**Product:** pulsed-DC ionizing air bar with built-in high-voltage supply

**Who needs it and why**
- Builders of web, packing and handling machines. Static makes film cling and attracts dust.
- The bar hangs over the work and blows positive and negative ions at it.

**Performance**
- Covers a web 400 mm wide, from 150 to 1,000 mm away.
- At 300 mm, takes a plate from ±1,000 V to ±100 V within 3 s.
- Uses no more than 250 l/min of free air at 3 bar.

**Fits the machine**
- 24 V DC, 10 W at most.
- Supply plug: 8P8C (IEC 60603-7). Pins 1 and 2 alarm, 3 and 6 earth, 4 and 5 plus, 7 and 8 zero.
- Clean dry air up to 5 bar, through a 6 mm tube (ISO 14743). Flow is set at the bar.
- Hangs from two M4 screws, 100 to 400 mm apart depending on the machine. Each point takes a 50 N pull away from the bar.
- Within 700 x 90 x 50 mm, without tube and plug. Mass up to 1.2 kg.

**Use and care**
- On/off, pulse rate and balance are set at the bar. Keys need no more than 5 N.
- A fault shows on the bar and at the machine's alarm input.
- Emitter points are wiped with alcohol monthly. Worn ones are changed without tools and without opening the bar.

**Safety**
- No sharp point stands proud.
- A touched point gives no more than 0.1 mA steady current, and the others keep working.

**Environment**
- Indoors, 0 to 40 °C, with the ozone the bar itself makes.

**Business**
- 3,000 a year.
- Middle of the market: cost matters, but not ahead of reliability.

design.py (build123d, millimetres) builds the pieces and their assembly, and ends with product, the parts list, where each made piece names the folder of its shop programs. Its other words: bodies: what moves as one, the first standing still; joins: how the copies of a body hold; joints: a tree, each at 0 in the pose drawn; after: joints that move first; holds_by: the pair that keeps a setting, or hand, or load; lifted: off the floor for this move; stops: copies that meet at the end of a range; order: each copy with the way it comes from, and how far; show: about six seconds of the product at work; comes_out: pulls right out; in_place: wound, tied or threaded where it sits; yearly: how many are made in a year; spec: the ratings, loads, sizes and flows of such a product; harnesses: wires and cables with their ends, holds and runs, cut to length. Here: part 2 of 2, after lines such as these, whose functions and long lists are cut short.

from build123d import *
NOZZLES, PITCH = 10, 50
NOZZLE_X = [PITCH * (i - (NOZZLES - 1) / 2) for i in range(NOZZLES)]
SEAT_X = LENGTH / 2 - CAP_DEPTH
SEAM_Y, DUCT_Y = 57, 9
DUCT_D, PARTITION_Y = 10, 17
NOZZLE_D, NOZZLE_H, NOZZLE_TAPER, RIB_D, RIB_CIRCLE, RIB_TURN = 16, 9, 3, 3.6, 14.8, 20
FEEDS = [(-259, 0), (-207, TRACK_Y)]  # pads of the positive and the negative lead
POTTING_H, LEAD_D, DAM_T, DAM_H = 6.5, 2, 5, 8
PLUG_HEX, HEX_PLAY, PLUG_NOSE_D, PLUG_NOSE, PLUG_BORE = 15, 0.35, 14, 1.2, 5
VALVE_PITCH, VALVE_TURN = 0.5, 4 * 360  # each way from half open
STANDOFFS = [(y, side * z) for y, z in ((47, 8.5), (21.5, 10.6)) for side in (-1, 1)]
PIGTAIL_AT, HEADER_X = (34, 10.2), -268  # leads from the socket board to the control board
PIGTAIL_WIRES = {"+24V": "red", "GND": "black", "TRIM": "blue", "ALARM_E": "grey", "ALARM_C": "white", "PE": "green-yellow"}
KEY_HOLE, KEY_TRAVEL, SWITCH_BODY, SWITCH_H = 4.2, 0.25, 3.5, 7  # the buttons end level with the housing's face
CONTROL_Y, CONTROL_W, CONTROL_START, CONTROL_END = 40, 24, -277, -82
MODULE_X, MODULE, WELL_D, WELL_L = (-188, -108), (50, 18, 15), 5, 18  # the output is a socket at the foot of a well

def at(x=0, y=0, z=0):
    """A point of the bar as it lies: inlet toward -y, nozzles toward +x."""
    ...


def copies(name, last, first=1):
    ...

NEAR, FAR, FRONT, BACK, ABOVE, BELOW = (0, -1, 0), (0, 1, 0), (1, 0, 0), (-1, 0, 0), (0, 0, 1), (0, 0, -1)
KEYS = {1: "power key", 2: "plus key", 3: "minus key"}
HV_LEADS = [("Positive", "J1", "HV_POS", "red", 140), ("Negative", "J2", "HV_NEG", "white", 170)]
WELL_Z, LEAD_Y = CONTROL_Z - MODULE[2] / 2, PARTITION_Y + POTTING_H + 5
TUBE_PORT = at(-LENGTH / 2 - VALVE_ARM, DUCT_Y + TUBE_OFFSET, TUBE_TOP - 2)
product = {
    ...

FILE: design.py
    "harnesses": [
        {"name": "Supply", "after": "Jack-1",  # plugged to the control board outside the housing
         "ends": {"socket": {"board": "Socket board-1", "ref": "J2", "out": FAR},
                  "control": {"board": "Control board-1", "ref": "J1", "after": "Board screw-1"}},
         "runs": [["socket", 55, at(HEADER_X + 5, CONTROL_Y, -10), at(HEADER_X + 2, CONTROL_Y + 9, -2), "control"]],
         "wires": [[net, f"socket.{n}", f"control.{n}", f"AWG26 {colour}", 0.2 if n < 3 else 0.02]
                   for n, (net, colour) in enumerate(PIGTAIL_WIRES.items(), 1)]},
        # Soldered to the bus board on the bench, and primed where the potting grips it.
        # It reaches out of the inlet end, where its plug goes into the module's well as the control board is slid in.
        *[{"name": f"{pole} lead", "after": "Bus nut-1",
           "ends": {"module": {"on": f"{pole} module-1", "by": "bullet", "at": at(x + MODULE[0] / 2 - WELL_L, CONTROL_Y, WELL_Z),
                               "out": FAR, "after": "@control", "keyed": "by colour and length"},
                    "bus": {"board": "Bus board-1", "ref": ref, "out": BACK}},
           "runs": [["module", length, at(x + 40, CONTROL_Y - 6, -y / 2), at(x + 25, LEAD_Y, -y), at(feed + 7, LEAD_Y, -y),
                     at(feed, PARTITION_Y + POTTING_H, -y), "bus"]],
           "wires": [[net, "module.1", "bus.1", f"AWG22 silicone 10 kV {colour}", 0.001]]}
          for x, (feed, y), (pole, ref, net, colour, length) in zip(MODULE_X, FEEDS, HV_LEADS)],
        {"name": "Valve earth", "after": "Lug screw-1",  # soldered to the plug before this gets its O-ring
         "ends": {"plug": {"on": "Inlet plug-1", "by": "solder", "at": at(-SEAT_X - 3.5, DUCT_Y + PLUG_HEX / 2), "out": (-1, 0, 1)},
                  "plate": {"on": "Lug screw-1", "by": "ring M2.5", "at": at(-SEAT_X, *STANDOFFS[1]), "out": (1, 0, 0.25), "row": NEAR}},
         "runs": [["plug", 27, at(-SEAT_X - 5, 22, 10), "plate"]],
         "wires": [["PE", "plug.1", "plate.1", "AWG22 green-yellow"]]},
    ],
    "show": [
        {"move": {"swivel": 90}, "seconds": 0.8},  # clears the jack for its plug
        {"move": {"valve": -VALVE_TURN}, "seconds": 1.2},
        {"move": {KEYS[1]: KEY_TRAVEL}, "seconds": 0.3},
        {"move": {KEYS[1]: 0}, "seconds": 0.3},
        {"light": True, "seconds": 1},
        *[{"move": {KEYS[n]: depth}, "seconds": 0.3} for n in (2, 3) for depth in (KEY_TRAVEL, 0)],
        {"move": {"valve": VALVE_TURN}, "seconds": 2},
    ],
    "spec": {
        "size": [623, 75, 38], "grams": 1000, "volts": 24, "watts": 3, "bar": 5, "range_c": [0, 40],
        "wetted": ["Valve elbow-1", "Valve stem-1", "Valve knob-1", "Inlet plug-1", "Housing-1", "Blind plug-1", "Plug O-ring-1",
                   *[c for name in ("Nozzle", "Needle", "Needle spring", "O-ring", "Contact", "Contact O-ring")
                     for c in copies(name, NOZZLES)]],
        "meets": ["clean dry air", "ozone"],  # ozone reaches only the needles and the outside
        "mates": [["Valve elbow-1", "push-in 6"], ["Jack-1", "RJ45"], *[[c, "M4"] for c in copies("Slider", 2) + copies("Insert", 2)]],
        "flows": [{"of": "air", "bar": 5, "in": TUBE_PORT, "out": at(x + 3, 1 - NOZZLE_H),
                   "open": {"valve": -VALVE_TURN}, "shut": {"valve": VALVE_TURN}}
                  for x in (NOZZLE_X[0], NOZZLE_X[-1])],  # the one duct feeds all ten nozzles alike
        "loads": [{"in": "Housing-1", "bar": 5}],
    },
}
